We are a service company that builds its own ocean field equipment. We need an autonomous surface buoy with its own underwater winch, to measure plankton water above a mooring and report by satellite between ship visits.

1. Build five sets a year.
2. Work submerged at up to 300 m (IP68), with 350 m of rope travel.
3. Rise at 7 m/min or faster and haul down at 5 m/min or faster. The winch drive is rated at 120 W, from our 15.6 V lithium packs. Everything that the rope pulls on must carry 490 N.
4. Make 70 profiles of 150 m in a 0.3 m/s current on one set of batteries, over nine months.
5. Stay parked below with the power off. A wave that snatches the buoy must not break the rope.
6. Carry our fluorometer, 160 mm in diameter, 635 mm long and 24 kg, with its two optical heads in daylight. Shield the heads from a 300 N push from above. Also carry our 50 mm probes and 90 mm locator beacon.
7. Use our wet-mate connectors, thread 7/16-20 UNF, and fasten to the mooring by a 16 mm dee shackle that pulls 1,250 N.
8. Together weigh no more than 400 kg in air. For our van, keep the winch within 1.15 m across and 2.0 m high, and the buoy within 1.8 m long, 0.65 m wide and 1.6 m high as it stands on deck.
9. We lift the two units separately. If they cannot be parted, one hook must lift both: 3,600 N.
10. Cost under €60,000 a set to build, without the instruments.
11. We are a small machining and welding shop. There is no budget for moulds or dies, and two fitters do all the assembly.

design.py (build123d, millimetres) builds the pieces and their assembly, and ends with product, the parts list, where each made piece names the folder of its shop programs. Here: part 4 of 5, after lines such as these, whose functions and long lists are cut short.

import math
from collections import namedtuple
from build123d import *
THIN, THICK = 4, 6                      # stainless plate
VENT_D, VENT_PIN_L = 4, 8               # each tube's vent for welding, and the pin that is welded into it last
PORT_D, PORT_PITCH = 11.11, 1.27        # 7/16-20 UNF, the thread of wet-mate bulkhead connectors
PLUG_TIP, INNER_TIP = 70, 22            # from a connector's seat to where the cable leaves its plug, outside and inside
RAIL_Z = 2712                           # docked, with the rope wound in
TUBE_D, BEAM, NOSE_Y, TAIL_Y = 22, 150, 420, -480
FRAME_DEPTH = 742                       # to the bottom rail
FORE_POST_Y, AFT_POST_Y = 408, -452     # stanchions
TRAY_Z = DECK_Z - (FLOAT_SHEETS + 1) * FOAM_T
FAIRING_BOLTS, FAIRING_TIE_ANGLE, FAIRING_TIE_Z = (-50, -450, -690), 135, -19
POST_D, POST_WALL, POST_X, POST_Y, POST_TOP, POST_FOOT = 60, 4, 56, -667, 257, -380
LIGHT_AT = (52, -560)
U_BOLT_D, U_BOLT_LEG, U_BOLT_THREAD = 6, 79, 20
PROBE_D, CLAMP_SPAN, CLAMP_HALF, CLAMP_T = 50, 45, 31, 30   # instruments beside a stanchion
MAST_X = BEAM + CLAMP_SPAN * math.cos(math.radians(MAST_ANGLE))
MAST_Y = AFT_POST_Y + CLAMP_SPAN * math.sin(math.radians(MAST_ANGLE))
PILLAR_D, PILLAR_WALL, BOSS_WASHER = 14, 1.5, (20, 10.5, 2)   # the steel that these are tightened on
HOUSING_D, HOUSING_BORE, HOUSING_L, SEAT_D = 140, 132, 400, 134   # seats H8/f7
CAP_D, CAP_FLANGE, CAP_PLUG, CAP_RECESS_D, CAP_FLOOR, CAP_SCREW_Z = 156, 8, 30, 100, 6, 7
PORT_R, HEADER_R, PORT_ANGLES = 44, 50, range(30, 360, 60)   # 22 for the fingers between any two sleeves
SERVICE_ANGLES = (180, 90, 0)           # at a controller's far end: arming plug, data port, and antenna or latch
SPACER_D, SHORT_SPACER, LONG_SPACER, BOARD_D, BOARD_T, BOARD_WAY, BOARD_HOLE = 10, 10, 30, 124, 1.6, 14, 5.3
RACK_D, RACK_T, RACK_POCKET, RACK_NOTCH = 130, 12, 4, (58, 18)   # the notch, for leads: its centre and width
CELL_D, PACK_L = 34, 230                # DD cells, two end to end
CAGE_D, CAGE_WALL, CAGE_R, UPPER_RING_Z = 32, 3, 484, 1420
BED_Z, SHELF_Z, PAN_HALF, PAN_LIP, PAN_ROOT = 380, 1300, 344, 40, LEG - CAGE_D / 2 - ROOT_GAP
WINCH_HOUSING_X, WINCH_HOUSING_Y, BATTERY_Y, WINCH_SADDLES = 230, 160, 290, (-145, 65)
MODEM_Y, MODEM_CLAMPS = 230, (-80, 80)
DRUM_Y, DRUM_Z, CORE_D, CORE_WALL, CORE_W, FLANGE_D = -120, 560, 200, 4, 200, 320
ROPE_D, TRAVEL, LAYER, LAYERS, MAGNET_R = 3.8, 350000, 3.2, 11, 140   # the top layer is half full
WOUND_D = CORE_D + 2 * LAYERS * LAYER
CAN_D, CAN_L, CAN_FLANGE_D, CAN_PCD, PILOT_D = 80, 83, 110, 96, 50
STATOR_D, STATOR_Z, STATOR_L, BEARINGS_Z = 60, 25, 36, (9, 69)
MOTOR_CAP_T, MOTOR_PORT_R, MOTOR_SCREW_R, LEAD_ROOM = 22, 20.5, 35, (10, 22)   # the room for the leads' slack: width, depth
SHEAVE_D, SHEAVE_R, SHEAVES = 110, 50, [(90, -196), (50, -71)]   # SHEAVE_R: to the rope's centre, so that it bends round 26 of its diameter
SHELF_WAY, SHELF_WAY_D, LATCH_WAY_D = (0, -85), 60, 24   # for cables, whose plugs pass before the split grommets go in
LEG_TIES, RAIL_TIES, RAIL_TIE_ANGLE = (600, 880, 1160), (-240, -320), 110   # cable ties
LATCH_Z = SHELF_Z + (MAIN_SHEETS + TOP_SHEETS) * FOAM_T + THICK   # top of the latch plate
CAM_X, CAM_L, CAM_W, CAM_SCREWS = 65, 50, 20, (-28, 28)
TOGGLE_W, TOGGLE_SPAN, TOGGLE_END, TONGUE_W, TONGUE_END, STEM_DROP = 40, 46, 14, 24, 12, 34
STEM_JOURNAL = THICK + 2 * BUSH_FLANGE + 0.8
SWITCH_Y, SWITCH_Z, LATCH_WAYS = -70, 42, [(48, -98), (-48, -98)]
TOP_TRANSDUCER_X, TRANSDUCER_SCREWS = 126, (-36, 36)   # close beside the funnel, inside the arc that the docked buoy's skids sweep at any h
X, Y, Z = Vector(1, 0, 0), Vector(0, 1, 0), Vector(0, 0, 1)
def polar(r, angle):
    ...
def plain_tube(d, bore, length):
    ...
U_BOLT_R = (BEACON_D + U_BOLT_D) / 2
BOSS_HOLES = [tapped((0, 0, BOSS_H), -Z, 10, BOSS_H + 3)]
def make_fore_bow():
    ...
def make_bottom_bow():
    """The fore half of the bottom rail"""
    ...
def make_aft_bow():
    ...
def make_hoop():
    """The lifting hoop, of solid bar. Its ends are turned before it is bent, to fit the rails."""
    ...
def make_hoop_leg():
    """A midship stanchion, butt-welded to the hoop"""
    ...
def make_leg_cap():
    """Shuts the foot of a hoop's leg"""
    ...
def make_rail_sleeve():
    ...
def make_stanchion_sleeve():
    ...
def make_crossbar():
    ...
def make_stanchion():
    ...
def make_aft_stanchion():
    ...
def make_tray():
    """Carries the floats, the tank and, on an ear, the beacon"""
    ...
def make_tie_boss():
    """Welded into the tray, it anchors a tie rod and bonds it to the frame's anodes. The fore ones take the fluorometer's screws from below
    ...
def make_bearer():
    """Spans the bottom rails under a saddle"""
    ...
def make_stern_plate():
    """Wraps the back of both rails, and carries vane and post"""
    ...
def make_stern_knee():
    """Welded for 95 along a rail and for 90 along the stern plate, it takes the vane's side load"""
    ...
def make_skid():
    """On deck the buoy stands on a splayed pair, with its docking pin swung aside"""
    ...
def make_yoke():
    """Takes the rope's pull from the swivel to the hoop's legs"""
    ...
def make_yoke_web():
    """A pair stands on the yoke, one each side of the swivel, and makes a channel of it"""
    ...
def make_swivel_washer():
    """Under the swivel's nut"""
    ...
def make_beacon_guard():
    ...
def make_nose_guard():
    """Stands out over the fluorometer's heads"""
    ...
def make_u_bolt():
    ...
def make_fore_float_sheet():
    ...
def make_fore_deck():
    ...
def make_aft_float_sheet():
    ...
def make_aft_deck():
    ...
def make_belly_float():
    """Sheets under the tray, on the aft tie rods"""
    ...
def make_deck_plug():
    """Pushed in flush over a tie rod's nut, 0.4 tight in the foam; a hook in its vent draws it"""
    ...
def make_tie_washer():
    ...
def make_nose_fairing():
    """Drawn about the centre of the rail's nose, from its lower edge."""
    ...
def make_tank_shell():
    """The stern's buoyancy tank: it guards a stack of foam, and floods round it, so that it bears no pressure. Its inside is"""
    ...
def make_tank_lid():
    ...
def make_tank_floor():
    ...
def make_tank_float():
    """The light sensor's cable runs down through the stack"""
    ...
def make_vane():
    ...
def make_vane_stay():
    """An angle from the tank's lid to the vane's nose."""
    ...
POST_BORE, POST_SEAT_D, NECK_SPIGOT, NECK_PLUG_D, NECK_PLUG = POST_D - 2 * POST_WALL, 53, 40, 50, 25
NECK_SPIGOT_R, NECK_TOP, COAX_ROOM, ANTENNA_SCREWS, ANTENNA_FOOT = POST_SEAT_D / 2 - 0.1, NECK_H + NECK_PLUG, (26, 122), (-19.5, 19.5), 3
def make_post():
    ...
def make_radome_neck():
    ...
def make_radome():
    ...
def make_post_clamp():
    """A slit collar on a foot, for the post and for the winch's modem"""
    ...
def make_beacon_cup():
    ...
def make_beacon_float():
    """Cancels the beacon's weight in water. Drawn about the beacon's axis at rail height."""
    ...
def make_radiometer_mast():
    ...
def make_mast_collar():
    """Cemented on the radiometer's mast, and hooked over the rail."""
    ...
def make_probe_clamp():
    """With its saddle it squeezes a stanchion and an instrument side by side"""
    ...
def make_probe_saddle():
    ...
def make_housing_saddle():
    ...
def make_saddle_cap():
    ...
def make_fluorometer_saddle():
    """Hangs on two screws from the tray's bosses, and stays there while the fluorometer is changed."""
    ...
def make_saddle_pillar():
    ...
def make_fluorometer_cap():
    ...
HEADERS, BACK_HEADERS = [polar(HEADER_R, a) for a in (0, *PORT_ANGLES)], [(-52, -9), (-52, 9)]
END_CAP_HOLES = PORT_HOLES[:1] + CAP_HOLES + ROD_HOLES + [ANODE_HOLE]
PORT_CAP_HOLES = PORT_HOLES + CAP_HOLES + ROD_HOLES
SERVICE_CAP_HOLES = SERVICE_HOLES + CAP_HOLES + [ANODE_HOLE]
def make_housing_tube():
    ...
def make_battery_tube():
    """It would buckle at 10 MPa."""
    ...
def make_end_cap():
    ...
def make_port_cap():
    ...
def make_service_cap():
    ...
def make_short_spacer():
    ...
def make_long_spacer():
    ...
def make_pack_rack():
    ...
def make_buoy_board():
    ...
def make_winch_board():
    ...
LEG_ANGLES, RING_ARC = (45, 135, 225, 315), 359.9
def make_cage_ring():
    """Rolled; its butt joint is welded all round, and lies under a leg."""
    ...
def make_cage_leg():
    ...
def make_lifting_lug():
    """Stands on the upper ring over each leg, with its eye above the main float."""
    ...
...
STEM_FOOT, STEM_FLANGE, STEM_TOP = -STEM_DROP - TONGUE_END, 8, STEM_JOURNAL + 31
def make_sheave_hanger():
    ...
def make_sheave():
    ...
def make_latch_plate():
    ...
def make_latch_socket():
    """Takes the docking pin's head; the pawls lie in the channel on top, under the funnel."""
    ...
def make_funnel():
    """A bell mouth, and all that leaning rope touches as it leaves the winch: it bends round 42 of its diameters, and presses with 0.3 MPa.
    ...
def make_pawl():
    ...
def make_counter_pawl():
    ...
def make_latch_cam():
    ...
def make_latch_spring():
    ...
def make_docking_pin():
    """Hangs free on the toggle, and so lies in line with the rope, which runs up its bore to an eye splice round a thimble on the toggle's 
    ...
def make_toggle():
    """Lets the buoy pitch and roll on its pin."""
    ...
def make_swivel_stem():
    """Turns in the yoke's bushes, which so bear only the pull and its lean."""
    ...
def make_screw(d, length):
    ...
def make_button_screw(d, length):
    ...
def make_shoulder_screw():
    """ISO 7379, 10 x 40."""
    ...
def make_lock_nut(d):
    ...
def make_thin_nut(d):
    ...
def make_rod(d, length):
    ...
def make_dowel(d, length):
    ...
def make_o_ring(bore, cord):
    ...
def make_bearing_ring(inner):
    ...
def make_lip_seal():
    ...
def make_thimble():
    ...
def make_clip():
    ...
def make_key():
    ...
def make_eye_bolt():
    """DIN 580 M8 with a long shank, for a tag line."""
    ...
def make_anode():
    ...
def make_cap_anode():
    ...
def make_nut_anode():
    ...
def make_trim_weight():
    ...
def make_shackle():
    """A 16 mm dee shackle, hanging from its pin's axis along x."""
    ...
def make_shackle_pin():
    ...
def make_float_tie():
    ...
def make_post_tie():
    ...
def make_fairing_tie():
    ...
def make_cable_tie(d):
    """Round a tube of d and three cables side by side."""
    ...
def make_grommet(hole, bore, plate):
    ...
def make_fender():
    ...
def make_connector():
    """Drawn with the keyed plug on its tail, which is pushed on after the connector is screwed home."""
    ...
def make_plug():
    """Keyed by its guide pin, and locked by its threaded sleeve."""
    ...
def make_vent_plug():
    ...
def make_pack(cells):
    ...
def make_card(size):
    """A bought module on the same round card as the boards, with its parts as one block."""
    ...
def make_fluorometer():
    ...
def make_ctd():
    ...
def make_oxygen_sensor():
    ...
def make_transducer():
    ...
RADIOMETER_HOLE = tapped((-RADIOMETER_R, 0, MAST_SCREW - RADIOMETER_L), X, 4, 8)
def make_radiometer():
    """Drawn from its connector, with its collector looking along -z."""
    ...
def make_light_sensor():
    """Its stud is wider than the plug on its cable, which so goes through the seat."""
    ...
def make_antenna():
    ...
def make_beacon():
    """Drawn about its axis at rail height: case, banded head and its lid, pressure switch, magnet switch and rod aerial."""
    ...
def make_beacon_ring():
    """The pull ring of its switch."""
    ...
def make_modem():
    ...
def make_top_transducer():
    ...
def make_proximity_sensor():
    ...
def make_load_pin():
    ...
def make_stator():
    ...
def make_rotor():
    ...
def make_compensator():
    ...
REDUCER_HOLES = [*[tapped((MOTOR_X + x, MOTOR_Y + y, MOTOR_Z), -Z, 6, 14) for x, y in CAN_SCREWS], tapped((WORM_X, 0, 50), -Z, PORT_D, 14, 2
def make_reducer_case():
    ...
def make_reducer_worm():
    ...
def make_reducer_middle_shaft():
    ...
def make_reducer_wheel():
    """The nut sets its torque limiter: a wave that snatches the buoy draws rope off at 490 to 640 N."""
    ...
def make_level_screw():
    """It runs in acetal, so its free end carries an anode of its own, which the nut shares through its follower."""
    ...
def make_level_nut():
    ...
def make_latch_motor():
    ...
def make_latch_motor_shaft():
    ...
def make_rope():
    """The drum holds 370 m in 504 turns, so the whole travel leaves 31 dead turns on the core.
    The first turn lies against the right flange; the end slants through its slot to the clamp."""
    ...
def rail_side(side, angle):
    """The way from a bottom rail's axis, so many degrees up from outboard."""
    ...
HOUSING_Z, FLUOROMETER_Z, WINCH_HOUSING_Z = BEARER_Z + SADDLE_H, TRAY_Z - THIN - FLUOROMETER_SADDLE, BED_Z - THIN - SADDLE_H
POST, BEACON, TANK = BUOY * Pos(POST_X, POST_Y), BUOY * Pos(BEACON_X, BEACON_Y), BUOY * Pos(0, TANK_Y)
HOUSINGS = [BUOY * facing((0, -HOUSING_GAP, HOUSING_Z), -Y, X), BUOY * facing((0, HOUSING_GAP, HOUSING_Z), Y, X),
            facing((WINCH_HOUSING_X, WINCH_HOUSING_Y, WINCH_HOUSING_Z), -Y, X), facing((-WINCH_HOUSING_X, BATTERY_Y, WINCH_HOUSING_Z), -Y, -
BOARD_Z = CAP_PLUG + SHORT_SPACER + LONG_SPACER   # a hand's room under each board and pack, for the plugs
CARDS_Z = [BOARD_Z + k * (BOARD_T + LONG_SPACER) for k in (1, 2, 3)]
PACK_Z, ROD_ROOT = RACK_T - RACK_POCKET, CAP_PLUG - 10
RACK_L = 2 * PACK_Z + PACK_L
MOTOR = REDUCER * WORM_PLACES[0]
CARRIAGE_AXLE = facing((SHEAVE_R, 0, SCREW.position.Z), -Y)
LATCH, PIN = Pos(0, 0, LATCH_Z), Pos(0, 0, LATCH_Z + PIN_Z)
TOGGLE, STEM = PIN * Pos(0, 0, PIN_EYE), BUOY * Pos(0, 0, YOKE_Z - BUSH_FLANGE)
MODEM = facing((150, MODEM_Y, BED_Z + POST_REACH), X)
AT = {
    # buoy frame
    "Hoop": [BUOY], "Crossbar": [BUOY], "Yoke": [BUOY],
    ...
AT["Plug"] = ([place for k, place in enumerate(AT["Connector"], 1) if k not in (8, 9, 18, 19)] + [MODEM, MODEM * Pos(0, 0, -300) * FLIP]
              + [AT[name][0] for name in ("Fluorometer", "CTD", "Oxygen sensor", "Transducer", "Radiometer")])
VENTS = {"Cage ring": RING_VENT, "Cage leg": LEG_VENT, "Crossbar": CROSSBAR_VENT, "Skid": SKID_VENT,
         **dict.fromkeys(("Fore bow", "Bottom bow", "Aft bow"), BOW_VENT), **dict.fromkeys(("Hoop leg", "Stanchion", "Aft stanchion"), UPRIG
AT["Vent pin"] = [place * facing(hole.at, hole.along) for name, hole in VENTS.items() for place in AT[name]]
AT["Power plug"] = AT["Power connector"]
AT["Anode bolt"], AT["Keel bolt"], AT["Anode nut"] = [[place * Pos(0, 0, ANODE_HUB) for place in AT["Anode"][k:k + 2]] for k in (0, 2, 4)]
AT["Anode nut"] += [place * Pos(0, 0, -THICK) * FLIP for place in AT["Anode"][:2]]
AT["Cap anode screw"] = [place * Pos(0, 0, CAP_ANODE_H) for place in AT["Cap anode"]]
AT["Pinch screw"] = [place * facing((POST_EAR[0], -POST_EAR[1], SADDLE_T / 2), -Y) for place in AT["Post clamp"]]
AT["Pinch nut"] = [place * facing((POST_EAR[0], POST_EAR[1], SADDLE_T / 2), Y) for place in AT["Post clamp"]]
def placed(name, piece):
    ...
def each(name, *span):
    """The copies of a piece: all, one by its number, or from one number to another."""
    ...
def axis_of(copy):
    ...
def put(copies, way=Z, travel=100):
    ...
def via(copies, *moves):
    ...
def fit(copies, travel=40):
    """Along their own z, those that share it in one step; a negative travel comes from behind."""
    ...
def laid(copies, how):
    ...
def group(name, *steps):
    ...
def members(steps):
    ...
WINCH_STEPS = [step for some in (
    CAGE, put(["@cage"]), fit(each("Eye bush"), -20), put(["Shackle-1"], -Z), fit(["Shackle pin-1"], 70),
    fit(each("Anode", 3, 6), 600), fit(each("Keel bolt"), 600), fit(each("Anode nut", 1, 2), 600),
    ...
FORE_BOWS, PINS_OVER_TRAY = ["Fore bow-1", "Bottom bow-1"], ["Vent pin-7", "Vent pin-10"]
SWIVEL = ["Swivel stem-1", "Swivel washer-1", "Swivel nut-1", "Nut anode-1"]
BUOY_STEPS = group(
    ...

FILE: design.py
    put(["Beacon cup-1"], X), fit(each("Tray screw", 4, 6)), put(["Beacon-1", "Beacon ring-1"], Z, 420), put(["U-bolt-1"], X, 200), fit(each("U-bolt nut")),
    group("cup screw", put(["Cup screw-1"]), fit(["Cup nut-1"], -30)), put(["@cup screw"], X, 40),
    via(["Beacon float-1"], X * 9, -Z * 63, X * 150), laid(each("Float tie"), "tied"),
    via(["Plug-21", "Plug-23"], Z * 20, -X * 300), via(["Plug-22"], Z * 20, X * 300), via(["Arming plug-1", "Dummy plug-1"], -Y * 20, -X * 300),
    laid(each("Rail tie"), "tied"), put(["Nose fairing-1"], Y, 300), fit(each("Fairing screw")), laid(["Fairing tie-1"], "tied"),
    *[via(nuts, X * -side * 15, -Y * 45, X * side * 400) for side, nuts in ((-1, each("Fairing nut", 1, 3)), (1, each("Fairing nut", 4, 6)))])
ORDER = [step for some in (WINCH_STEPS, put(["Thimble-1"]), put(["Toggle-1"]), fit(["Toggle bolt-1"], 60), fit(["Toggle nut-1"]),
                           BUOY_STEPS, put(["@buoy"]), fit(["Toggle bolt-2"], 60), fit(["Toggle nut-2"])) for step in some]


# ================================================================ joins
def pairs(how, firsts, seconds):
    """Each of the first with each of the second."""
    return [[a, b, how] for a in firsts for b in seconds]


def matched(how, firsts, seconds):
    return [[a, b, how] for a, b in zip(firsts, seconds)]


def bonded(sheets):
    return matched("glue", sheets, sheets[1:])


JOINS = [
    # TIG seams
    *pairs("weld", ["Hoop-1"], ["Fore bow-1", "Aft bow-1", "Crossbar-1"]), *pairs("weld", each("Hoop leg"), ["Hoop-1", "Bottom bow-1", "Aft bow-2", "Tray-1", "Yoke-1"]),
    *matched("weld", each("Leg cap"), each("Hoop leg")), *pairs("weld", [*each("Yoke web"), "Bottom bow-1", "Aft bow-2"], ["Yoke-1"]), *pairs("weld", each("Tie boss"), ["Tray-1"]),
    *pairs("weld", each("Stanchion"), FORE_BOWS + ["Tray-1"]), *pairs("weld", each("Aft stanchion"), each("Aft bow") + ["Tray-1"]),
    *pairs("weld", each("Rail sleeve"), ["Fore bow-1"]), *matched("weld", each("Stanchion sleeve"), [post for post in each("Stanchion") for z in FAIRING_BOLTS]),
    *matched("weld", each("Vent pin"), [tube for name in VENTS for tube in each(name)]),
    *pairs("weld", each("Bearer", 1, 2), ["Aft bow-2"]), *pairs("weld", each("Bearer", 3, 4), ["Bottom bow-1"]),
    *pairs("weld", ["Stern plate-1"], each("Aft bow") + each("Stern knee")), *matched("weld", each("Stern knee"), each("Aft bow")),
    *pairs("weld", each("Skid"), ["Bottom bow-1", "Aft bow-2"]), ["Beacon guard-1", "Fore bow-1", "weld"], ["Nose guard-1", "Tray-1", "weld"],
    *pairs("weld", each("Lifting lug"), ["Cage ring-2"]),
    *pairs("weld", each("Cage leg"), each("Cage ring") + ["Winch bed-1", "Float shelf-1"]), ["Keel-1", "Winch bed-1", "weld"],
    *pairs("weld", each("Drum flange"), ["Drum shaft-1", "Drum core-1"]),
    # epoxy on foam and metal, solvent cement on PVC
    *bonded(each("Fore float sheet") + ["Fore deck-1"]), *bonded(each("Aft float sheet") + ["Aft deck-1"]), *bonded(each("Main float sheet") + each("Top float sheet")),
    *bonded(each("Belly float")), *bonded(["Tank floor-1"] + each("Tank float")), *pairs("glue", ["Tank shell-1"], ["Tank floor-1", "Tank lid-1"]), ["Radome neck-1", "Radome-1", "glue"],
    ["Mast collar-1", "Radiometer mast-1", "glue"], ["Stator-1", "Motor can-1", "glue"], ["Rotor-1", "Motor shaft-1", "glue"], *pairs("glue", each("Magnet"), ["Drum flange-1"]),
    ["Bearing outer ring-2", "Motor cap-1", "glue"],   # retaining compound, with activator on the stainless seat
    # presses
    *pairs("press", each("Deck plug", 1, 4), ["Fore deck-1"]), *pairs("press", each("Deck plug", 5, 8), ["Aft deck-1"]),
    *pairs("press", each("Swivel bush"), ["Yoke-1"]), *pairs("press", each("Eye bush"), ["Keel-1"]),
    *pairs("press", each("Drum bush", 1, 2), ["Drive cheek-1"]), *pairs("press", each("Drum bush", 3, 4), ["Gear cheek-1"]),
    *pairs("press", each("Bearing inner ring"), ["Motor shaft-1"]), ["Lip seal-1", "Motor can-1", "press"],
    *matched("press", each("Cross pin") * 2, ["Drum pinion-1", "Screw gear-1", "Drum shaft-1", "Level screw-1"]),
    ["Roller pin-1", "Carriage-1", "press"], *pairs("press", each("Pinch pin"), ["Pinch roller-1"]), *pairs("press", each("Pawl pin"), ["Latch plate-1"]),
    *matched("snap", each("Clip"), ["Stub axle-1", "Stub axle-2", "Load pin-1"]),
    # clamps and ties
    *pairs("clamp", each("Post clamp", 1, 2), ["Post-1"]), *pairs("clamp", each("Post clamp", 3, 4), ["Modem-1"]),
    *[join for k, held in enumerate((["Aft stanchion-2", "Radiometer mast-1"], ["Hoop leg-1", "CTD-1"], ["Hoop leg-2", "Oxygen sensor-1"], ["Aft stanchion-1", "Transducer-1"]), 1)
      for join in pairs("clamp", each("Probe clamp", k) + each("Probe saddle", k), held)],
    *pairs("clamp", each("Fluorometer saddle") + each("Fluorometer cap"), ["Fluorometer-1"]),
    ["Fender-1", "Aft stanchion-2", "clamp"], *pairs("tie", each("Float tie"), ["Beacon-1", "Beacon float-1"]), ["Post tie-1", "Post-1", "tie"], ["Fairing tie-1", "Fore bow-1", "tie"],
    *matched("tie", each("Leg tie"), [f"Cage leg-{k}" for k in (1, 2, 4) for z in LEG_TIES]), *pairs("tie", each("Rail tie"), ["Aft bow-2"]),
    ["Rope-1", "Drum core-1", "linked"],
]


# ================================================================ cables
def cable(body, d, corners, place=Pos(), finish="black rubber"):
    """A cable from corner to corner, bent at 3.5 diameters."""
    points = [(place * Pos(corner)).position for corner in corners]
    ways = [(b - a).normalized() for a, b in zip(points, points[1:])]
    through = [(points[0], ways[0])]
    for corner, before, after in zip(points[1:], ways, ways[1:]):
        reach = 3.5 * d * math.tan(math.radians(before.get_angle(after)) / 2)
        through += [(corner - before * reach, before), (corner + after * reach, after)]
    return {"d": d, "finish": finish, "through": [[body, tuple(p), tuple(way)] for p, way in through + [(points[-1], ways[-1])]]}


def tip(name, number=1, z=PLUG_TIP):
    return (AT[name][number - 1] * Pos(0, 0, z)).position


def outer_cable(body, d, first, turn, corners, last, plug="Plug"):
    """From a plug on a housing, turn mm straight on, then by these corners."""
    start, lift = tip(plug, first), Z * RAIL_Z * (body == "buoy")
    return cable(body, d, [start, start + axis_of(f"{plug}-{first}") * turn, *[Vector(c) + lift for c in corners], last])


def slack_turn(r, start, end, low, high):
    """Corners along a loose turn of wire from one angle to another, by which its plug can be drawn out to the hand."""
    steps = round(abs(end - start) / 45)
    return [(*polar(r, start + (end - start) * k / steps), low + (high - low) * k / steps) for k in range(steps + 1)]


def back_header(k, shift=0):
    """Where a lead leaves a board's back, and its first corner."""
    x, y = BACK_HEADERS[k]
    return [(-x, shift - y, z) for z in (BOARD_Z + BOARD_T, BOARD_Z + 16 + 4 * k)]


def pigtails(body, housing, power=()):
    """From each port's tail, with half a turn of slack, to its keyed header on the board. power: ports, and their wires of 2.5 mm2."""
    leads = []
    for k, angle in enumerate((0, *PORT_ANGLES)):
        wires = dict(power).get(k, 1)
        for side in [3.3 * (n - (wires - 1) / 2) for n in range(wires)]:
            port, header, (low, high) = polar(PORT_R * bool(k) + side, angle), polar(HEADER_R + side, angle + 180), (26, 38) if k else (26, 54)
            turn = slack_turn((34 if k else 26) + side, angle, angle + 180, low, high)[1 if k else 2:-1]
            leads += [cable(body, 2.5 if wires == 1 else 3.2, [(*port, TAIL_Z), (*port, low), *turn, (*header, high), (*header, BOARD_Z)], housing, "white plastic")]
    return leads


def service_lead(body, housing, k, way):
    """By these corners, then with slack to port k of the service cap."""
    angle, end = -SERVICE_ANGLES[k] % 360, HOUSING_L - TAIL_Z
    turn = slack_turn(26 + 4 * k, 135, angle + 360, way[-1][2], end - 12)[:-1]
    return cable(body, 2.5, [*way, *turn, (*polar(PORT_R, angle), end - 12), (*polar(PORT_R, angle), end)], housing, "white plastic")


def pack_leads(body, housing, x):
    z = BOARD_Z + PACK_Z
    return [cable(body, 3.2, [(x, y, z), *[(x, y, z - 20), (0, y, 32)] * bool(x), (0, y, TAIL_Z)], housing, finish) for y, finish in POLES]


def far_pack_leads():
    """From the far end of the second motor pack, back through the racks' notches, to the inner plug that both packs share."""
    end = BOARD_Z + 2 * RACK_L - PACK_Z
    way = [(0, end), (0, end + 18), (RACK_NOTCH[0], end + 18), (RACK_NOTCH[0], 50), (0, 50), (0, TAIL_Z)]
    return [cable("winch", 3.2, [(2 * x, y, z) for y, z in way], HOUSINGS[3], finish) for x, finish in POLES]


def battery_lead():
    """The buoy's, in one loose turn between the two plugs, so that either can be drawn off its socket."""
    turn = [(0, -5, 0), (SLACK_LOOP, 5, 0), (SLACK_LOOP, 14, SLACK_LOOP), (-SLACK_LOOP, 14, SLACK_LOOP), (-SLACK_LOOP, 5, 0), (0, 5, 0)]
    return cable("buoy", 7, [tip("Plug", 1), *[Vector(corner) + Z * (RAIL_Z + HOUSING_Z) for corner in turn], tip("Plug", 9)])


def motor_lead(r, angle):
    """From the winding, three quarters round the bearing, to a connector's tail."""
    top, end = STATOR_Z + STATOR_L + 5, CAN_L + MOTOR_CAP_T - INNER_TIP
    return cable("winch", 2.4, slack_turn(r, angle - 270, angle, top, end - 9) + [(*polar(r, angle), end)], MOTOR, "red plastic")


def along_rail(side, slot, x, z):
    """From a lane down to the bottom rail, and through its ties."""
    at = Vector(side * BEAM, 0, -FRAME_DEPTH) + rail_side(side, RAIL_TIE_ANGLE + 29 * slot) * (TUBE_D / 2 + 3.7)
    return [(x, -5, z), (x, -75, z), at + Y * (RAIL_TIES[0] + 25), at + Y * (RAIL_TIES[1] - 20)]


def up_leg(leg, slot, top):
    at = Vector(*polar(CAGE_R, LEG_ANGLES[leg])) - Vector(*polar(CAGE_D / 2 + 2.7, LEG_ANGLES[leg] + 16 * slot))
    return [at + Z * (LEG_TIES[0] - 50), at + Z * top]


def over(first, second, side):
    """Where the rope leaves one sheave, on its -x side if side is 1, and where it meets the next on the other; and its way between."""
    span = second - first
    lean = math.atan2(span.X, span.Z) + side * math.asin(2 * SHEAVE_R / span.length)
    way = Vector(math.sin(lean), 0, math.cos(lean))
    return [(tuple(centre + way.cross(Y) * SHEAVE_R * sign), tuple(way)) for centre, sign in ((first, side), (second, -side))]


LANE, UNDER_TRAY, TAIL_Z, POLES = 118, TRAY_Z - 21, INNER_TIP - CAP_FLANGE, ((2, "red plastic"), (-2, "black plastic"))
SLACK_LOOP = 70
CARD_WAYS = [polar(BOARD_WAY / 2 - 1.1, a) for a in (0, 60, -60)]
BUOY_CABLES = [
    battery_lead(),
    outer_cable("buoy", 7, 2, 27, [(95, -5, -575), (95, -5, UNDER_TRAY), (BEAM, -CLAMP_SPAN, UNDER_TRAY)], tip("Plug", 22)),
    outer_cable("buoy", 7, 3, 27, [(0, -5, -560), (0, -66, -560), (0, -66, FLUOROMETER_Z)], tip("Plug", 20)),
    outer_cable("buoy", 7, 4, 27, [(-95, -5, -575), (-95, -5, UNDER_TRAY), (-BEAM, CLAMP_SPAN, UNDER_TRAY)], tip("Plug", 21)),
    outer_cable("buoy", 7, 5, 27, [*along_rail(-1, 0, -LANE, -681), (-LANE - 14, -385, -681), (-LANE - 14, -385, -455), (-BEAM - CLAMP_SPAN, AFT_POST_Y, -455)], tip("Plug", 23)),
    outer_cable("buoy", 7, 6, 27, [*along_rail(1, 1, LANE, -703), (LANE, -420, -703), (LANE, LIGHT_AT[1], -703), (*LIGHT_AT, -560)], tip("Light sensor", z=-22)),
    outer_cable("buoy", 7, 7, 27, [*along_rail(1, 0, LANE, -681), (MAST_X, MAST_Y, -640)], tip("Plug", 24)),
    outer_cable("buoy", 7, 8, 27, [(POST_X, POST_Y, -600)], tip("Plug", 10)),
    cable("buoy", 2.5, [(0, 0, INNER_TIP - NECK_SPIGOT), (0, 0, -8), (4, -9, 4), *slack_turn(10, 0, 900, 12, 76), (-4, -9, 84), (0, 0, 96), (0, 0, NECK_TOP - 10)], POST * Pos(0, 0, POST_TOP)),
    *pigtails("buoy", HOUSINGS[0]),
    *[cable("buoy", 2, [*back_header(0, y / 2), (x, y, BOARD_Z + 16), (x, y, z + 4)], HOUSINGS[0], "red plastic") for z, (x, y) in zip(CARDS_Z, CARD_WAYS)],
    *[service_lead("buoy", HOUSINGS[0], k, [*back_header(1, y), (-3, y, BOARD_Z + 20), (-3, y, 330)]) for k, y in enumerate((-1.5, 1.5))],
    service_lead("buoy", HOUSINGS[0], 2, [(20, -15, CARDS_Z[2] + BOARD_T + 14), (20, -15, 322)]),
    *pack_leads("buoy", HOUSINGS[1], -CELL_D), *pack_leads("buoy", HOUSINGS[1], CELL_D / 2),
]
MOTOR_TIPS = [tip("Power plug", 4), tip("Plug", 17)]
WINCH_CABLES = [
    outer_cable("winch", 9, 1, 77, [(x, y, WINCH_HOUSING_Z) for x, y in ((-70, 315), (-130, 402), (-WINCH_HOUSING_X, 402))], tip("Power plug", 3), "Power plug"),
    outer_cable("winch", 9, 2, 34, [(230, 272, 860), MOTOR_TIPS[0] + Z * 115], MOTOR_TIPS[0], "Power plug"),
    outer_cable("winch", 7, 11, 38, [(268, MODEM_Y, MODEM.position.Z)], tip("Plug", 18)),
    outer_cable("winch", 7, 12, 27, [(212, 265, 840), MOTOR_TIPS[1] + Z * 95], MOTOR_TIPS[1]),
    outer_cable("winch", 5, 13, 42, [(192, 280, tip("Drum sensor").Z), tip("Drum sensor", z=92)], tip("Drum sensor", z=72)),
    outer_cable("winch", 5, 14, 50, [(262, 288, 400), *up_leg(0, -1, 1215), (200, -60, 1215), (-8, -98, 1215), (-8, -98, 1560), (*LATCH_WAYS[1], 1620),
                                     (*LATCH_WAYS[1], LATCH_Z + SWITCH_Z), (-36, -128, LATCH_Z + SWITCH_Z), tip("Dock switch", z=110)], tip("Dock switch", z=72)),
    outer_cable("winch", 5, 15, 45, [(275, 283, 400), *up_leg(0, 1, LEG_TIES[2] + 30), (SHEAVES[1][0], 130, tip("Load pin").Z)], tip("Load pin", z=-STUB_THREAD - 10)),
    outer_cable("winch", 5, 16, 45, [(274, -363, 430), *up_leg(3, 0, 1235), (12, -85, 1235), (12, -85, 1400), (CAM_X, 0, 1470)], tip("Latch motor", z=-125)),
    outer_cable("winch", 5, 19, 40, [*up_leg(1, 0, 1240), (-100, -20, 1240), (-10, -74, 1240), (-10, -74, 1500), (*LATCH_WAYS[0], 1600),
                                     *[(x, y, LATCH_Z + 34) for x, y in (LATCH_WAYS[0], (100, -88), (TOP_TRANSDUCER_X, -55))]], (TOP_TRANSDUCER_X, -25, LATCH_Z + 34)),
    *[motor_lead(MOTOR_PORT_R + 2.5 * k, 0) for k in (-1, 0, 1)], motor_lead(MOTOR_PORT_R, 120),
    *pigtails("winch", HOUSINGS[2], ((0, 2), (2, 3))), *pack_leads("winch", HOUSINGS[3], 0), *far_pack_leads(),
    *[service_lead("winch", HOUSINGS[2], k, [*back_header(1, x), (x, RACK_NOTCH[0], BOARD_Z + 20), (x, RACK_NOTCH[0], 360)]) for k, x in enumerate((4, 0, -4))],
    *[cable("winch", 2, [*back_header(0, -y), (0, -y, BOARD_Z + 16), (0, -y, CARDS_Z[0] + PACK_Z)], HOUSINGS[2], finish) for y, finish in POLES],
]
ROPE_R, UP, DOWN = (WOUND_D - ROPE_D) / 2, (0, 0, 1), (0, 0, -1)
CENTRES = [CARRIAGE_AXLE.position, *[Vector(x, 0, SHELF_Z - THIN + z) for x, z in SHEAVES]]
RISE, CROSSING = over(*CENTRES[:2], 1), over(*CENTRES[1:], -1)
ROPE = {"d": ROPE_D, "finish": "#d8c25a plastic", "through": [
    ["drum", (0, DRUM_Y + ROPE_R - 20, DRUM_Z - 30), (0, 0.5, 0.87)], ["winch", (0, DRUM_Y + ROPE_R, DRUM_Z + 20), UP],
    ["carriage", (0, 0, CENTRES[0].Z), UP], ["carriage", *RISE[0]], ["winch", *RISE[1]], ["winch", tuple(CENTRES[1] + X * SHEAVE_R), UP],
    *[["winch", *point] for point in CROSSING], ["winch", (0, 0, CENTRES[2].Z), UP], ["winch", (0, 0, LATCH_Z), UP], ["pin", tuple(PIN.position), UP],
    *[["pin", tuple(TOGGLE.position + Vector(x, 0, z)), way] for x, z, way in ((-1, -30, UP), (-9, 0, UP), (0, 9, (1, 0, 0)), (9, 0, DOWN), (1, -30, DOWN))]]}


# ================================================================ pieces
STEEL, A4, BRONZE, ACETAL, PVC = "stainless steel 304", "stainless steel 316", "phosphor bronze", "acetal (POM)", "PVC"
BRIGHT, WHITE, BLACK, ORANGE, TAN = "stainless steel", "white plastic", "#26262a plastic", "#ea6a10 plastic", "#e3bd8a plastic"


def made(material, finish, *names, **more):
    return {name: {"folder": name.lower().replace(" ", "_").replace("-", "_"), "material": material, "finish": finish, **more} for name in names}


def standard(size, *names, material=STEEL):
    return {name: {"bought": size, "finish": BRIGHT, "material": material} for name in names}


def unit(what, finish, grams, *threads, material="plastic"):
    return {"bought": what, "finish": finish, "material": material, "grams": grams, "threads": list(threads)}


def thread(male, d, pitch, start, end):
    start, end = [(0, 0, p) if isinstance(p, (int, float)) else tuple(p) for p in (start, end)]
    return {"male": male, "d": d, "pitch": pitch, "from": start, "to": end}


def threads_of(holes):
    return [thread(False, hole.tap, hole.pitch, hole.at, Vector(hole.at) + hole.along * hole.thread) for hole in holes if hole.tap]


SOCKET_THREAD, SLEEVE_THREAD = thread(True, 16, 1.5, 28, 9), thread(False, 16, 1.5, 10, 28)
PORT_THREAD = thread(True, PORT_D, PORT_PITCH, 0, -12)
REDUCER_NAME = "two-stage worm reducer 250:1, self-locking, oil-filled, 65 N m, hollow shaft 18 with built-in torque limiter set to 65 N m"
MOTOR_NAME = "frameless brushless motor 60 x 36, 15.6 V 120 W, 0.52 N m at 2200 rpm, 0.7 N m peak, 3000 rpm lightly loaded, with Hall sensors"
LATCH_MOTOR_NAME = "subsea gear motor 15 V 6 W, 2 N m at 10 rpm, with end switches"
SCREW_NAME = "self-reversing lead screw 25 x 16 with its follower nut, stroke 192"
BEACON_NAME = "satellite locator beacon with pressure switch and its own battery"
PACK_NAME = "lithium primary pack of {} DD cells, {} V {} Ah, with fuse, blocking diodes, protection and thermistor"
PIECES = {
    **made(STEEL, BRIGHT, "Hoop", "Crossbar", "Fore bow", "Aft bow", "Stanchion", "Tray", "Bearer", "Stern plate", "Stern knee", "Skid", "Yoke", "Beacon guard", "Nose guard", "Tie washer", "Vane stay",
           "Housing tube", "Port cap", "Service cap", "End cap", "Cage ring", "Cage leg", "Lifting lug", "Winch bed", "Float shelf", "Keel", "Drive cheek", "Gear cheek", "Drum shaft", "Drum core",
           "Drum flange", "Stub axle", "Guide rod", "Motor can", "Motor cap", "Motor shaft", "Sheave hanger", "Latch plate", "Pawl", "Counter pawl", "Latch spring",
           "Docking pin", "Toggle", "Swivel stem", "U-bolt", "Hoop leg", "Leg cap", "Bottom bow", "Aft stanchion", "Rail sleeve", "Stanchion sleeve", "Tie boss", "Yoke web",
           "Swivel washer", "Saddle pillar", "Battery tube", "Rope clamp"),
    **made(BRONZE, "bronze", "Roller pin", "Pinch roller", "Pinch pin"), **made(PVC, TAN, "Deck plug"),
    **made("foam", TAN, "Fore float sheet", "Fore deck", "Aft float sheet", "Aft deck", "Belly float", "Tank float", "Main float sheet", "Top float sheet"),
    **made("foam", "#cfa25c plastic", "Beacon float"), **made(PVC, "#d6c08c plastic", "Vane"), **made("ASA", ORANGE, "Nose fairing"),
    **made(PVC, ORANGE, "Tank shell", "Tank lid", "Tank floor", "Beacon cup"), **made(PVC, "#6c6e72 plastic", "Post", "Gear guard"),
    **made(PVC, WHITE, "Radome neck", "Radome"), **made(PVC, "#a9a51c plastic", "Radiometer mast"), **made(PVC, "#2f8062 plastic", "Mast collar"),
    **made(ACETAL, BLACK, "Post clamp", "Probe clamp", "Probe saddle", "Housing saddle", "Saddle cap", "Fluorometer saddle", "Fluorometer cap",
           "Carriage", "Pinch fork", "Latch socket"),
    **made(ACETAL, WHITE, "Short spacer", "Long spacer", "Pack rack", "Drum bush", "Swivel bush", "Eye bush", "Drum pinion", "Idler gear", "Screw gear", "Sheave", "Funnel", "Latch cam"),
    **made("FR4", "green", "Buoy board", "Winch board"),
    **standard("ISO4762 M4x12", "Antenna screw", "Rope clamp screw"), **standard("ISO4762 M4x30", "Motor cap screw"), **standard("ISO4762 M5x12", "Transducer screw", "Nut screw"),
    **standard("ISO4762 M5x25", "Latch motor screw"), **standard("ISO4762 M5x55", "Keeper screw"), **standard("ISO4762 M6x45", "Cap anode screw"),
    **standard("ISO4762 M5x60", "Guard screw"), **standard("ISO4762 M6x10", "Foot screw"),
    **standard("ISO4762 M6x16", "Tray screw", "Stay screw"), **standard("ISO4762 M6x14", "Reducer screw"), **standard("ISO4762 M6x20", "Can screw", "Cup screw"), **standard("ISO4762 M6x40", "Pinch screw"),
    **standard("ISO4762 M6x50", "Probe screw"), **standard("ISO4762 M8x20", "Modem screw", "Rod screw"), **standard("ISO4762 M8x25", "Hanger screw", "Anode bolt"),
    **standard("ISO4762 M8x30", "Vane bolt"), **standard("ISO4762 M8x35", "Vane screw", "Keel bolt"),
    **standard("ISO4762 M8x80", "Latch screw"), **standard("ISO4762 M8x110", "Saddle screw"),
    **standard("ISO4762 M8x120", "Weight screw", "Fluorometer screw"), **standard("ISO4762 M10x100", "Boss screw"), **standard("ISO7089 M10", "Boss washer"),
    **standard("ISO7380 M4x10", "Radiometer screw"), **standard("ISO7380 M4x12", "Neck screw"), **standard("ISO7380 M5x16", "Cap screw"), **standard("ISO7380 M5x35", "Fairing screw"),
    **standard("ISO7040 M5", "Fairing nut", "Stack nut", "Keeper nut"), **standard("ISO7040 M6", "U-bolt nut", "Pinch nut"),
    **standard("ISO7040 M8", "Vane nut", "Hanger nut", "Anode nut", "Toggle nut"), **standard("ISO7040 M10", "Swivel nut", "Winch tie nut", "Axle nut"),
    **standard("ISO4035 M12x1", "Sensor nut"), **standard("ISO4035 M6", "Cup nut"), **standard("DIN6799 9", "Clip"),
    **standard("ROD M5x160", "Card rod"), **standard("ROD M5x310", "Pack rod"), **standard("ROD M5x340", "Controller rod"), **standard("ROD M5x550", "Motor pack rod"),
    **standard("ROD M10x390", "Winch tie rod"), **standard("ROD M10x290", "Corner rod"),
    **standard("ROD M10x250", "Tie rod", material=A4), **standard("ROD M10x450", "Aft tie rod", material=A4), **standard("ISO7040 M10", "Tie nut", material=A4),
    "Cross pin": unit("coiled spring pin ISO 8750 5 x 35", BRIGHT, 4, material=STEEL), **standard("ISO2338 4x8", "Vent pin"), **standard("ISO2338 10x65", "Pawl pin"),
    "Bearing inner ring": {"bought": "BEARING 6000"}, "Bearing outer ring": {"bought": "BEARING 6000"},   # open, so that the oil passes
    "Magnet": {"bought": "MAGNET 8x4"},
    "Cap seal": {"bought": "ORING 128x3.5"}, "Can seal": {"bought": "ORING 58x2"}, "Motor cap seal": {"bought": "ORING 56.5x2"},
    "Lip seal": unit("radial shaft seal DIN 3760 10 x 24 x 7, NBR", "black rubber", 4, material="rubber NBR"),
    "Toggle bolt": unit("shoulder screw ISO 7379 10 x 40, M8", BRIGHT, 39, thread(True, 8, 1.25, -TOGGLE_W, -TOGGLE_W - 13), material=STEEL),
    "Thimble": unit("round thimble for 4 mm rope", BRIGHT, 9, material=STEEL),
    "Key": unit("parallel key ISO 773, 6 x 6 x 40", BRIGHT, 11, material=STEEL),
    "Eye bolt": unit("eye bolt DIN 580 M8 x 25", BRIGHT, 60, thread(True, 8, 1.25, 0, -25), material=STEEL),
    "Shackle": unit("dee shackle 16 mm, body", BRIGHT, 400, thread(False, 19, 2.5, (-12.5, 0, 0), (-29.5, 0, 0)), material=A4),
    "Shackle pin": unit("screw pin of a 16 mm shackle", BRIGHT, 170, thread(True, 19, 2.5, -40, -61), material=A4),
    "Anode": unit("zinc disc anode 100 x 25, cast on a steel hub", "zinc", 1250, material="zinc"),
    "Cap anode": unit("zinc anode 44 x 32, cast on a steel sleeve", "zinc", 330, material="zinc"),
    "Nut anode": unit("zinc anode 42 x 36, cast on an M10 steel nut", "zinc", 330, thread(False, 10, 1.5, 0, 17), material="zinc"),
    "Trim weight": unit("lead trim weight 0.5 kg, 76 x 10", "#6c6e72 paint", 500, material="lead"),
    "Float tie": unit("cable tie 7 mm", BLACK, 5, material="PA6"), "Post tie": unit("cable tie 6 mm", BLACK, 3, material="PA6"), "Fairing tie": unit("cable tie 4 mm", BLACK, 1, material="PA6"),
    "Leg tie": unit("cable tie 5 mm", BLACK, 1, material="PA6"), "Rail tie": unit("cable tie 5 mm, short", BLACK, 1, material="PA6"),
    "Grommet": unit("split EPDM grommet 24 x 8 for 6 mm plate", "black rubber", 5, material="rubber"),
    "Shelf grommet": unit("split EPDM grommet 60 x 50 for 4 mm plate", "black rubber", 10, material="rubber"),
    "Fender": unit("clip-on rubber fender for 22 mm tube", "#24503c rubber", 42, material="rubber"),
    "Connector": unit("wet-mate bulkhead connector 7/16-20 UNF, 10 A a contact, with its face seal and inner plug", "brass", 60, PORT_THREAD, SOCKET_THREAD),
    "Power connector": unit("wet-mate bulkhead connector 7/16-20 UNF, up to four contacts of 19 A, with its face seal and inner plug", "brass", 60, PORT_THREAD, SOCKET_THREAD),
    "Power plug": unit("wet-mate keyed plug with locking sleeve, 19 A a contact, moulded on its cable of 2.5 mm2 cores", "black rubber", 45, SLEEVE_THREAD),
    "Dummy plug": unit("wet-mate dummy plug with locking sleeve", "black rubber", 30, SLEEVE_THREAD),
    "Plug": unit("wet-mate keyed plug with locking sleeve, moulded on its cable", "black rubber", 45, SLEEVE_THREAD),
    "Arming plug": unit("wet-mate shorting plug with locking sleeve", "#c0281e plastic", 30, SLEEVE_THREAD),
    "Vent plug": unit("relief valve and vacuum test port 7/16-20 UNF with its seal, opens at 0.7 bar inside", BRIGHT, 22, PORT_THREAD, material=STEEL),
    "System pack": unit(PACK_NAME.format(4, 15.6, 30), "#2a58a8 plastic", 900), "Fluorometer pack": unit(PACK_NAME.format(8, 31.2, 30), "#2a58a8 plastic", 1800),
    "Winch pack": unit(PACK_NAME.format(12, 15.6, 90), "#2a58a8 plastic", 2700),
    "Acoustic modem card": unit("acoustic modem module 20 kHz, 15 V 10 W", "green plastic", 160), "Logger card": unit("logger module with 2.5 inch disk, 5 V 2.5 W", "green plastic", 190),
    "Satellite modem card": unit("Iridium and GPS modem module, 5 V 4 W", "green plastic", 90),
    "Antenna": unit("Iridium and GPS helix antenna on a foot, with its SMA coupling", BLACK, 110),
    "Beacon": unit(BEACON_NAME, BLACK, 4600), "Beacon ring": unit(BEACON_NAME, ORANGE, 2),
    "Fluorometer": unit("fast repetition rate fluorometer, 31 V 20 W, 500 m", "#3a3d42 paint", 23700, SOCKET_THREAD, material="titanium"),
    "CTD": unit("conductivity, temperature and depth probe, 15 V 0.5 W", "#8f9296 paint", 950, SOCKET_THREAD, material="titanium"),
    "Oxygen sensor": unit("optical oxygen sensor, 15 V 0.5 W", "#8f9296 paint", 600, SOCKET_THREAD, material="titanium"),
    "Transducer": unit("acoustic transducer 20 kHz, potted", "black rubber", 900, SOCKET_THREAD),
    "Radiometer": unit("spectral radiometer, 15 V 1 W", "#9b979c paint", 1000, SOCKET_THREAD, *threads_of([RADIOMETER_HOLE]), material=STEEL),
    "Light sensor": unit("light sensor with spherical collector, 15 V 0.1 W, M24 x 1.5 stud", WHITE, 220, thread(True, 24, 1.5, 0, -22)),
    "Modem": unit("acoustic modem 20 kHz in its own housing, 15 V 10 W", "#e8c020 paint", 1700, SOCKET_THREAD, thread(True, 16, 1.5, -328, -309), material="aluminium"),
    "Top transducer": unit("acoustic transducer 20 kHz, potted, on a foot", "black rubber", 600),
    "Drum sensor": unit("subsea Hall sensor M12 x 1, 5 V", BRIGHT, 50, thread(True, 12, 1, 0, 62), material=STEEL),
    "Dock switch": unit("subsea inductive proximity switch M12 x 1, 4 mm range, 15 V, open collector", BRIGHT, 50, thread(True, 12, 1, 0, 62), material=STEEL),
    "Load pin": unit("subsea load pin 1 kN with amplifier, 5 V, keyed, M10 stud that ends in a 7 mm socket", BRIGHT, 110, thread(True, 10, 1.5, 0, -STUB_THREAD), material=STEEL),
    "Stator": unit(MOTOR_NAME, "copper", 560, material="steel"), "Rotor": unit(MOTOR_NAME, "nickel", 165, material="steel"),
    "Compensator": unit("oil compensator 40 ml, bladder type, 7/16-20 UNF", BLACK, 110, PORT_THREAD),
    "Reducer case": unit(REDUCER_NAME, "#8f9296 paint", 5800, *threads_of(REDUCER_HOLES), material=STEEL),
    "Reducer worm": unit(REDUCER_NAME, "steel", 70, material="steel"), "Reducer middle shaft": unit(REDUCER_NAME, "steel", 450, material="steel"),
    "Reducer wheel": unit(REDUCER_NAME, "bronze", 680, material="bronze"),
    "Level screw": unit(SCREW_NAME, BRIGHT, 1110, *threads_of([SCREW_ANODE_HOLE]), material=STEEL), "Level nut": unit(SCREW_NAME, "bronze", 260, thread(False, 5, 0.8, (0, -20, 0), (0, -12.6, 0)), material="bronze"),
    "Latch motor": unit(LATCH_MOTOR_NAME, BLACK, 750), "Latch motor shaft": unit(LATCH_MOTOR_NAME, BRIGHT, 70, material=STEEL),
    "Rope": unit("aramid rope 3.8 mm x 372 m, 635 kgf", "#d8c25a plastic", 4150, material="aramid cord"),
}
PIECES["U-bolt"]["threads"] = [thread(True, 6, 1, (side * U_BOLT_R, -U_BOLT_LEG, 0), (side * U_BOLT_R, U_BOLT_THREAD - U_BOLT_LEG, 0)) for side in (-1, 1)]

PIECES["Swivel stem"]["threads"] = [thread(True, 10, 1.5, STEM_TOP, STEM_JOURNAL + 2.5)]
for name, holes in (("End cap", END_CAP_HOLES), ("Port cap", PORT_CAP_HOLES), ("Service cap", SERVICE_CAP_HOLES), ("Drive cheek", cheek_holes(1)),
                    ("Tie boss", BOSS_HOLES), ("Latch socket", SOCKET_SIDE_HOLES + SOCKET_BASE_HOLES)):
    PIECES[name]["threads"] = threads_of(holes)
PAWLS = ((1, "Pawl"), (2, "Counter pawl"))


def hinge(name, on, place, way=None, **more):
    return {"name": name, "type": "hinge", "on": on, "moves": name, "at": tuple(place.position), "axis": tuple(way or place.z_axis.direction), **more}


if __name__ == "__main__":
    assembly = Compound(children=[
        AT["Hoop"][0] * make_hoop(),  # Hoop-1
        AT["Crossbar"][0] * make_crossbar(),  # Crossbar-1
        AT["Yoke"][0] * make_yoke(),  # Yoke-1
        *placed("Yoke web", make_yoke_web()),  # Yoke web
        *placed("Hoop leg", make_hoop_leg()),  # Hoop leg
        *placed("Leg cap", make_leg_cap()),  # Leg cap
        AT["Fore bow"][0] * make_fore_bow(),  # Fore bow-1
        AT["Bottom bow"][0] * make_bottom_bow(),  # Bottom bow-1
        *placed("Aft bow", make_aft_bow()),  # Aft bow
        *placed("Stanchion", make_stanchion()),  # Stanchion
        *placed("Aft stanchion", make_aft_stanchion()),  # Aft stanchion
        *placed("Rail sleeve", make_rail_sleeve()),  # Rail sleeve
        *placed("Stanchion sleeve", make_stanchion_sleeve()),  # Stanchion sleeve
        *placed("Vent pin", make_dowel(VENT_D, VENT_PIN_L)),  # Vent pin
        AT["Tray"][0] * make_tray(),  # Tray-1
        *placed("Tie boss", make_tie_boss()),  # Tie boss
        *placed("Bearer", make_bearer()),  # Bearer
        AT["Stern plate"][0] * make_stern_plate(),  # Stern plate-1
        *placed("Stern knee", make_stern_knee()),  # Stern knee
        *placed("Skid", make_skid()),  # Skid
        AT["Nose guard"][0] * make_nose_guard(),  # Nose guard-1
        AT["Beacon guard"][0] * make_beacon_guard(),  # Beacon guard-1
        *placed("Swivel bush", make_swivel_bush()),  # Swivel bush
        *placed("Fore float sheet", make_fore_float_sheet()),  # Fore float sheet
        *placed("Aft float sheet", make_aft_float_sheet()),  # Aft float sheet
        AT["Fore deck"][0] * make_fore_deck(),  # Fore deck-1
        AT["Aft deck"][0] * make_aft_deck(),  # Aft deck-1
        *placed("Deck plug", make_deck_plug()),  # Deck plug
        *placed("Tie rod", make_rod(10, 250)),  # Tie rod
        *placed("Tie washer", make_tie_washer()),  # Tie washer
        *placed("Belly float", make_belly_float()),  # Belly float
        *placed("Aft tie rod", make_rod(10, 450)),  # Aft tie rod
        *placed("Tie nut", make_lock_nut(10)),  # Tie nut
        AT["Swivel stem"][0] * make_swivel_stem(),  # Swivel stem-1
        AT["Swivel washer"][0] * make_swivel_washer(),  # Swivel washer-1
        AT["Swivel nut"][0] * make_lock_nut(10),  # Swivel nut-1
        AT["Nut anode"][0] * make_nut_anode(),  # Nut anode-1
        AT["Toggle"][0] * make_toggle(),  # Toggle-1
        *placed("Toggle bolt", make_shoulder_screw()),  # Toggle bolt
        *placed("Toggle nut", make_lock_nut(8)),  # Toggle nut
        AT["Thimble"][0] * make_thimble(),  # Thimble-1
        AT["Nose fairing"][0] * make_nose_fairing(),  # Nose fairing-1
        AT["Fairing tie"][0] * make_fairing_tie(),  # Fairing tie-1
        *placed("Fairing screw", make_button_screw(5, 35)),  # Fairing screw
        *placed("Fairing nut", make_lock_nut(5)),  # Fairing nut
        AT["Tank floor"][0] * make_tank_floor(),  # Tank floor-1
        AT["Tank shell"][0] * make_tank_shell(),  # Tank shell-1
        AT["Tank lid"][0] * make_tank_lid(),  # Tank lid-1
        *placed("Tank float", make_tank_float()),  # Tank float
        *placed("Tray screw", make_screw(6, 16)),  # Tray screw
        AT["Vane"][0] * make_vane(),  # Vane-1
        AT["Vane stay"][0] * make_vane_stay(),  # Vane stay-1
        *placed("Stay screw", make_screw(6, 16)),  # Stay screw
        *placed("Eye bolt", make_eye_bolt()),  # Eye bolt
        *placed("Vane bolt", make_screw(8, 30)),  # Vane bolt
        *placed("Vane screw", make_screw(8, 35)),  # Vane screw
        *placed("Anode", make_anode()),  # Anode
        *placed("Vane nut", make_lock_nut(8)),  # Vane nut
        AT["Post"][0] * make_post(),  # Post-1
        AT["Radome neck"][0] * make_radome_neck(),  # Radome neck-1
        AT["Radome"][0] * make_radome(),  # Radome-1
        AT["Neck screw"][0] * make_button_screw(4, 12),  # Neck screw-1
        AT["Antenna"][0] * make_antenna(),  # Antenna-1
        *placed("Antenna screw", make_screw(4, 12)),  # Antenna screw
        AT["Post tie"][0] * make_post_tie(),  # Post tie-1
        *placed("Post clamp", make_post_clamp()),  # Post clamp
        AT["Beacon"][0] * make_beacon(),  # Beacon-1
        AT["Beacon ring"][0] * make_beacon_ring(),  # Beacon ring-1
        AT["Beacon float"][0] * make_beacon_float(),  # Beacon float-1
        AT["Beacon cup"][0] * make_beacon_cup(),  # Beacon cup-1
        AT["Cup screw"][0] * make_screw(6, 20),  # Cup screw-1
        AT["Cup nut"][0] * make_thin_nut(6),  # Cup nut-1
        AT["U-bolt"][0] * make_u_bolt(),  # U-bolt-1
        *placed("U-bolt nut", make_lock_nut(6)),  # U-bolt nut
        *placed("Float tie", make_float_tie()),  # Float tie
        AT["Light sensor"][0] * make_light_sensor(),  # Light sensor-1
        AT["Radiometer mast"][0] * make_radiometer_mast(),  # Radiometer mast-1
        AT["Mast collar"][0] * make_mast_collar(),  # Mast collar-1
        AT["Radiometer"][0] * make_radiometer(),  # Radiometer-1
        AT["Radiometer screw"][0] * make_button_screw(4, 10),  # Radiometer screw-1
        AT["Fender"][0] * make_fender(),  # Fender-1
        *placed("Probe clamp", make_probe_clamp()),  # Probe clamp
        *placed("Probe screw", make_screw(6, 50)),  # Probe screw
        *placed("Probe saddle", make_probe_saddle()),  # Probe saddle
        AT["CTD"][0] * make_ctd(),  # CTD-1
        AT["Oxygen sensor"][0] * make_oxygen_sensor(),  # Oxygen sensor-1
        AT["Transducer"][0] * make_transducer(),  # Transducer-1
        AT["Fluorometer"][0] * make_fluorometer(),  # Fluorometer-1
        *placed("Fluorometer saddle", make_fluorometer_saddle()),  # Fluorometer saddle
        *placed("Saddle pillar", make_saddle_pillar()),  # Saddle pillar
        *placed("Boss washer", plain_tube(*BOSS_WASHER)),  # Boss washer
        *placed("Boss screw", make_screw(10, 100)),  # Boss screw
        *placed("Fluorometer cap", make_fluorometer_cap()),  # Fluorometer cap
        *placed("Fluorometer screw", make_screw(8, 120)),  # Fluorometer screw
        *placed("Housing tube", make_housing_tube()),  # Housing tube
        AT["Battery tube"][0] * make_battery_tube(),  # Battery tube-1
        *placed("Port cap", make_port_cap()),  # Port cap
        *placed("Service cap", make_service_cap()),  # Service cap
        *placed("End cap", make_end_cap()),  # End cap
        *placed("Cap seal", make_o_ring(128, 3.5)),  # Cap seal
        *placed("Cap screw", make_button_screw(5, 16)),  # Cap screw
        *placed("Cap anode", make_cap_anode()),  # Cap anode
        *placed("Cap anode screw", make_screw(6, 45)),  # Cap anode screw
        *placed("Vent plug", make_vent_plug()),  # Vent plug
        *placed("Connector", make_connector()),  # Connector
        *placed("Power connector", make_connector()),  # Power connector
        *placed("Card rod", make_rod(5, 160)),  # Card rod
        *placed("Controller rod", make_rod(5, 340)),  # Controller rod
        *placed("Pack rod", make_rod(5, 310)),  # Pack rod
        *placed("Motor pack rod", make_rod(5, 550)),  # Motor pack rod
        *placed("Short spacer", make_short_spacer()),  # Short spacer
        *placed("Long spacer", make_long_spacer()),  # Long spacer
        *placed("Stack nut", make_lock_nut(5)),  # Stack nut
        AT["Buoy board"][0] * make_buoy_board(),  # Buoy board-1
        AT["Winch board"][0] * make_winch_board(),  # Winch board-1
        AT["Acoustic modem card"][0] * make_card((90, 60, 18)),  # Acoustic modem card-1
        AT["Logger card"][0] * make_card((100, 70, 12)),  # Logger card-1
        AT["Satellite modem card"][0] * make_card((60, 50, 14)),  # Satellite modem card-1
        *placed("Pack rack", make_pack_rack()),  # Pack rack
        AT["System pack"][0] * make_pack(1),  # System pack-1
        AT["Fluorometer pack"][0] * make_pack(2),  # Fluorometer pack-1
        *placed("Winch pack", make_pack(3)),  # Winch pack
        *placed("Housing saddle", make_housing_saddle()),  # Housing saddle
        *placed("Saddle screw", make_screw(8, 110)),  # Saddle screw
        *placed("Weight screw", make_screw(8, 120)),  # Weight screw
        *placed("Trim weight", make_trim_weight()),  # Trim weight
        *placed("Saddle cap", make_saddle_cap()),  # Saddle cap
        *placed("Cage ring", make_cage_ring()),  # Cage ring
        *placed("Cage leg", make_cage_leg()),  # Cage leg
        *placed("Lifting lug", make_lifting_lug()),  # Lifting lug
        AT["Winch bed"][0] * make_winch_bed(),  # Winch bed-1
        AT["Float shelf"][0] * make_float_shelf(),  # Float shelf-1
        AT["Keel"][0] * make_keel(),  # Keel-1
        *placed("Eye bush", make_eye_bush()),  # Eye bush
        AT["Shackle"][0] * make_shackle(),  # Shackle-1
        AT["Shackle pin"][0] * make_shackle_pin(),  # Shackle pin-1
        *placed("Main float sheet", make_main_float_sheet()),  # Main float sheet
        *placed("Top float sheet", make_top_float_sheet()),  # Top float sheet
        *placed("Winch tie rod", make_rod(10, 390)),  # Winch tie rod
        *placed("Corner rod", make_rod(10, 290)),  # Corner rod
        *placed("Winch tie nut", make_lock_nut(10)),  # Winch tie nut
        AT["Modem"][0] * make_modem(),  # Modem-1
        *placed("Modem screw", make_screw(8, 20)),  # Modem screw
        AT["Drive cheek"][0] * make_drive_cheek(),  # Drive cheek-1
        AT["Gear cheek"][0] * make_gear_cheek(),  # Gear cheek-1
        *placed("Foot screw", make_screw(6, 10)),  # Foot screw
        *placed("Drum bush", make_drum_bush()),  # Drum bush
        AT["Drum shaft"][0] * make_drum_shaft(),  # Drum shaft-1
        AT["Drum core"][0] * make_drum_core(),  # Drum core-1
        AT["Rope"][0] * make_rope(),  # Rope-1
        *placed("Drum flange", make_drum_flange()),  # Drum flange
        AT["Rope clamp"][0] * make_rope_clamp(),  # Rope clamp-1
        *placed("Rope clamp screw", make_screw(4, 12)),  # Rope clamp screw
        *placed("Magnet", plain_tube(8, 0, 4)),  # Magnet
        AT["Key"][0] * make_key(),  # Key-1
        AT["Drum sensor"][0] * make_proximity_sensor(),  # Drum sensor-1
        *placed("Sensor nut", make_thin_nut(12)),  # Sensor nut
        AT["Reducer case"][0] * make_reducer_case(),  # Reducer case-1
        AT["Reducer worm"][0] * make_reducer_worm(),  # Reducer worm-1
        AT["Reducer middle shaft"][0] * make_reducer_middle_shaft(),  # Reducer middle shaft-1
        AT["Reducer wheel"][0] * make_reducer_wheel(),  # Reducer wheel-1
        *placed("Reducer screw", make_screw(6, 14)),  # Reducer screw
        AT["Motor can"][0] * make_motor_can(),  # Motor can-1
        AT["Motor shaft"][0] * make_motor_shaft(),  # Motor shaft-1
        AT["Motor cap"][0] * make_motor_cap(),  # Motor cap-1
        AT["Stator"][0] * make_stator(),  # Stator-1
        AT["Rotor"][0] * make_rotor(),  # Rotor-1
        *placed("Bearing inner ring", make_bearing_ring(True)),  # Bearing inner ring
        *placed("Bearing outer ring", make_bearing_ring(False)),  # Bearing outer ring
        AT["Can seal"][0] * make_o_ring(58, 2),  # Can seal-1
        AT["Motor cap seal"][0] * make_o_ring(56.5, 2),  # Motor cap seal-1
        *placed("Can screw", make_screw(6, 20)),  # Can screw
        *placed("Motor cap screw", make_screw(4, 30)),  # Motor cap screw
        AT["Lip seal"][0] * make_lip_seal(),  # Lip seal-1
        *placed("Compensator", make_compensator()),  # Compensator
        AT["Drum pinion"][0] * make_drum_pinion(),  # Drum pinion-1
        AT["Idler gear"][0] * make_idler_gear(),  # Idler gear-1
        AT["Screw gear"][0] * make_screw_gear(),  # Screw gear-1
        *placed("Cross pin", make_dowel(5.06, 35)),  # Cross pin
        AT["Gear guard"][0] * make_gear_guard(),  # Gear guard-1
        *placed("Guard screw", make_screw(5, 60)),  # Guard screw
        *placed("Stub axle", make_stub_axle()),  # Stub axle
        AT["Load pin"][0] * make_load_pin(),  # Load pin-1
        *placed("Axle nut", make_lock_nut(10)),  # Axle nut
        *placed("Clip", make_clip()),  # Clip
        AT["Level screw"][0] * make_level_screw(),  # Level screw-1
        AT["Level nut"][0] * make_level_nut(),  # Level nut-1
        AT["Carriage"][0] * make_carriage(),  # Carriage-1
        AT["Nut screw"][0] * make_screw(5, 12),  # Nut screw-1
        AT["Roller pin"][0] * make_roller_pin(),  # Roller pin-1
        *placed("Guide rod", make_guide_rod()),  # Guide rod
        *placed("Rod screw", make_screw(8, 20)),  # Rod screw
        AT["Pinch fork"][0] * make_pinch_fork(),  # Pinch fork-1
        AT["Pinch roller"][0] * make_pinch_roller(),  # Pinch roller-1
        *placed("Pinch pin", make_pinch_pin()),  # Pinch pin
        AT["Sheave hanger"][0] * make_sheave_hanger(),  # Sheave hanger-1
        *placed("Sheave", make_sheave()),  # Sheave
        *placed("Hanger screw", make_screw(8, 25)),  # Hanger screw
        *placed("Hanger nut", make_lock_nut(8)),  # Hanger nut
        *placed("Keeper screw", make_screw(5, 55)),  # Keeper screw
        *placed("Keeper nut", make_lock_nut(5)),  # Keeper nut
        AT["Latch plate"][0] * make_latch_plate(),  # Latch plate-1
        AT["Latch socket"][0] * make_latch_socket(),  # Latch socket-1
        AT["Funnel"][0] * make_funnel(),  # Funnel-1
        AT["Docking pin"][0] * make_docking_pin(),  # Docking pin-1
        *placed("Latch screw", make_screw(8, 80)),  # Latch screw
        AT["Pawl"][0] * make_pawl(),  # Pawl-1
        AT["Counter pawl"][0] * make_counter_pawl(),  # Counter pawl-1
        *placed("Pawl pin", make_dowel(10, 65)),  # Pawl pin
        AT["Latch spring"][0] * make_latch_spring(),  # Latch spring-1
        AT["Latch cam"][0] * make_latch_cam(),  # Latch cam-1
        AT["Latch motor"][0] * make_latch_motor(),  # Latch motor-1
        AT["Latch motor shaft"][0] * make_latch_motor_shaft(),  # Latch motor shaft-1
        *placed("Latch motor screw", make_screw(5, 25)),  # Latch motor screw
        AT["Dock switch"][0] * make_proximity_sensor(),  # Dock switch-1
        AT["Top transducer"][0] * make_top_transducer(),  # Top transducer-1
        *placed("Transducer screw", make_screw(5, 12)),  # Transducer screw
        *placed("Grommet", make_grommet(LATCH_WAY_D, 8, THICK)),  # Grommet
        AT["Shelf grommet"][0] * make_grommet(SHELF_WAY_D, 50, THIN),  # Shelf grommet-1
        *placed("Leg tie", make_cable_tie(CAGE_D)),  # Leg tie
        *placed("Rail tie", make_cable_tie(TUBE_D)),  # Rail tie
        *placed("Arming plug", make_plug()),  # Arming plug
        *placed("Dummy plug", make_plug()),  # Dummy plug
        *placed("Plug", make_plug()),  # Plug
        *placed("Power plug", make_plug()),  # Power plug
        *placed("Anode bolt", make_screw(8, 25)),  # Anode bolt
        *placed("Keel bolt", make_screw(8, 35)),  # Keel bolt
        *placed("Anode nut", make_lock_nut(8)),  # Anode nut
        *placed("Pinch screw", make_screw(6, 40)),  # Pinch screw
        *placed("Pinch nut", make_lock_nut(6)),  # Pinch nut
    ])

    product = {
        "name": "Winch-driven profiling buoy",
        "yearly": 5,
        "pieces": PIECES,
        "bodies": {
            "winch": ["Winch bed-1"],
            "drum": ["Drum shaft-1", "Drum core-1", *each("Drum flange"), *each("Magnet"), "Rope-1", "Rope clamp-1", *each("Rope clamp screw"),
                     "Key-1", "Reducer wheel-1", "Drum pinion-1", "Cross pin-1"],
            "middle shaft": ["Reducer middle shaft-1"],
            "rotor": ["Motor shaft-1", "Rotor-1", *each("Bearing inner ring"), "Reducer worm-1"],
            "idler": ["Idler gear-1"],
            "level screw": ["Level screw-1", "Screw gear-1", "Cross pin-2", "Cap anode-5", "Cap anode screw-5"],
            "carriage": ["Carriage-1", "Level nut-1", "Nut screw-1", "Roller pin-1"],
            "pinch fork": ["Pinch fork-1"],
            "pinch roller": ["Pinch roller-1", *each("Pinch pin")],
            **{f"sheave {k}": [f"Sheave-{k}"] for k in (1, 2, 3)},
            "latch": ["Latch motor shaft-1", "Latch cam-1"],
            **{f"pawl {k}": [f"{name}-1"] for k, name in PAWLS},
            "shackle": ["Shackle-1", "Shackle pin-1"],
            "pin": ["Docking pin-1"],
            "toggle": ["Toggle-1", "Thimble-1", *each("Toggle bolt"), *each("Toggle nut")],
            "stem": SWIVEL,
            "buoy": [copy for copy in members(BUOY_STEPS) if copy not in SWIVEL],
        },
        "joins": JOINS,
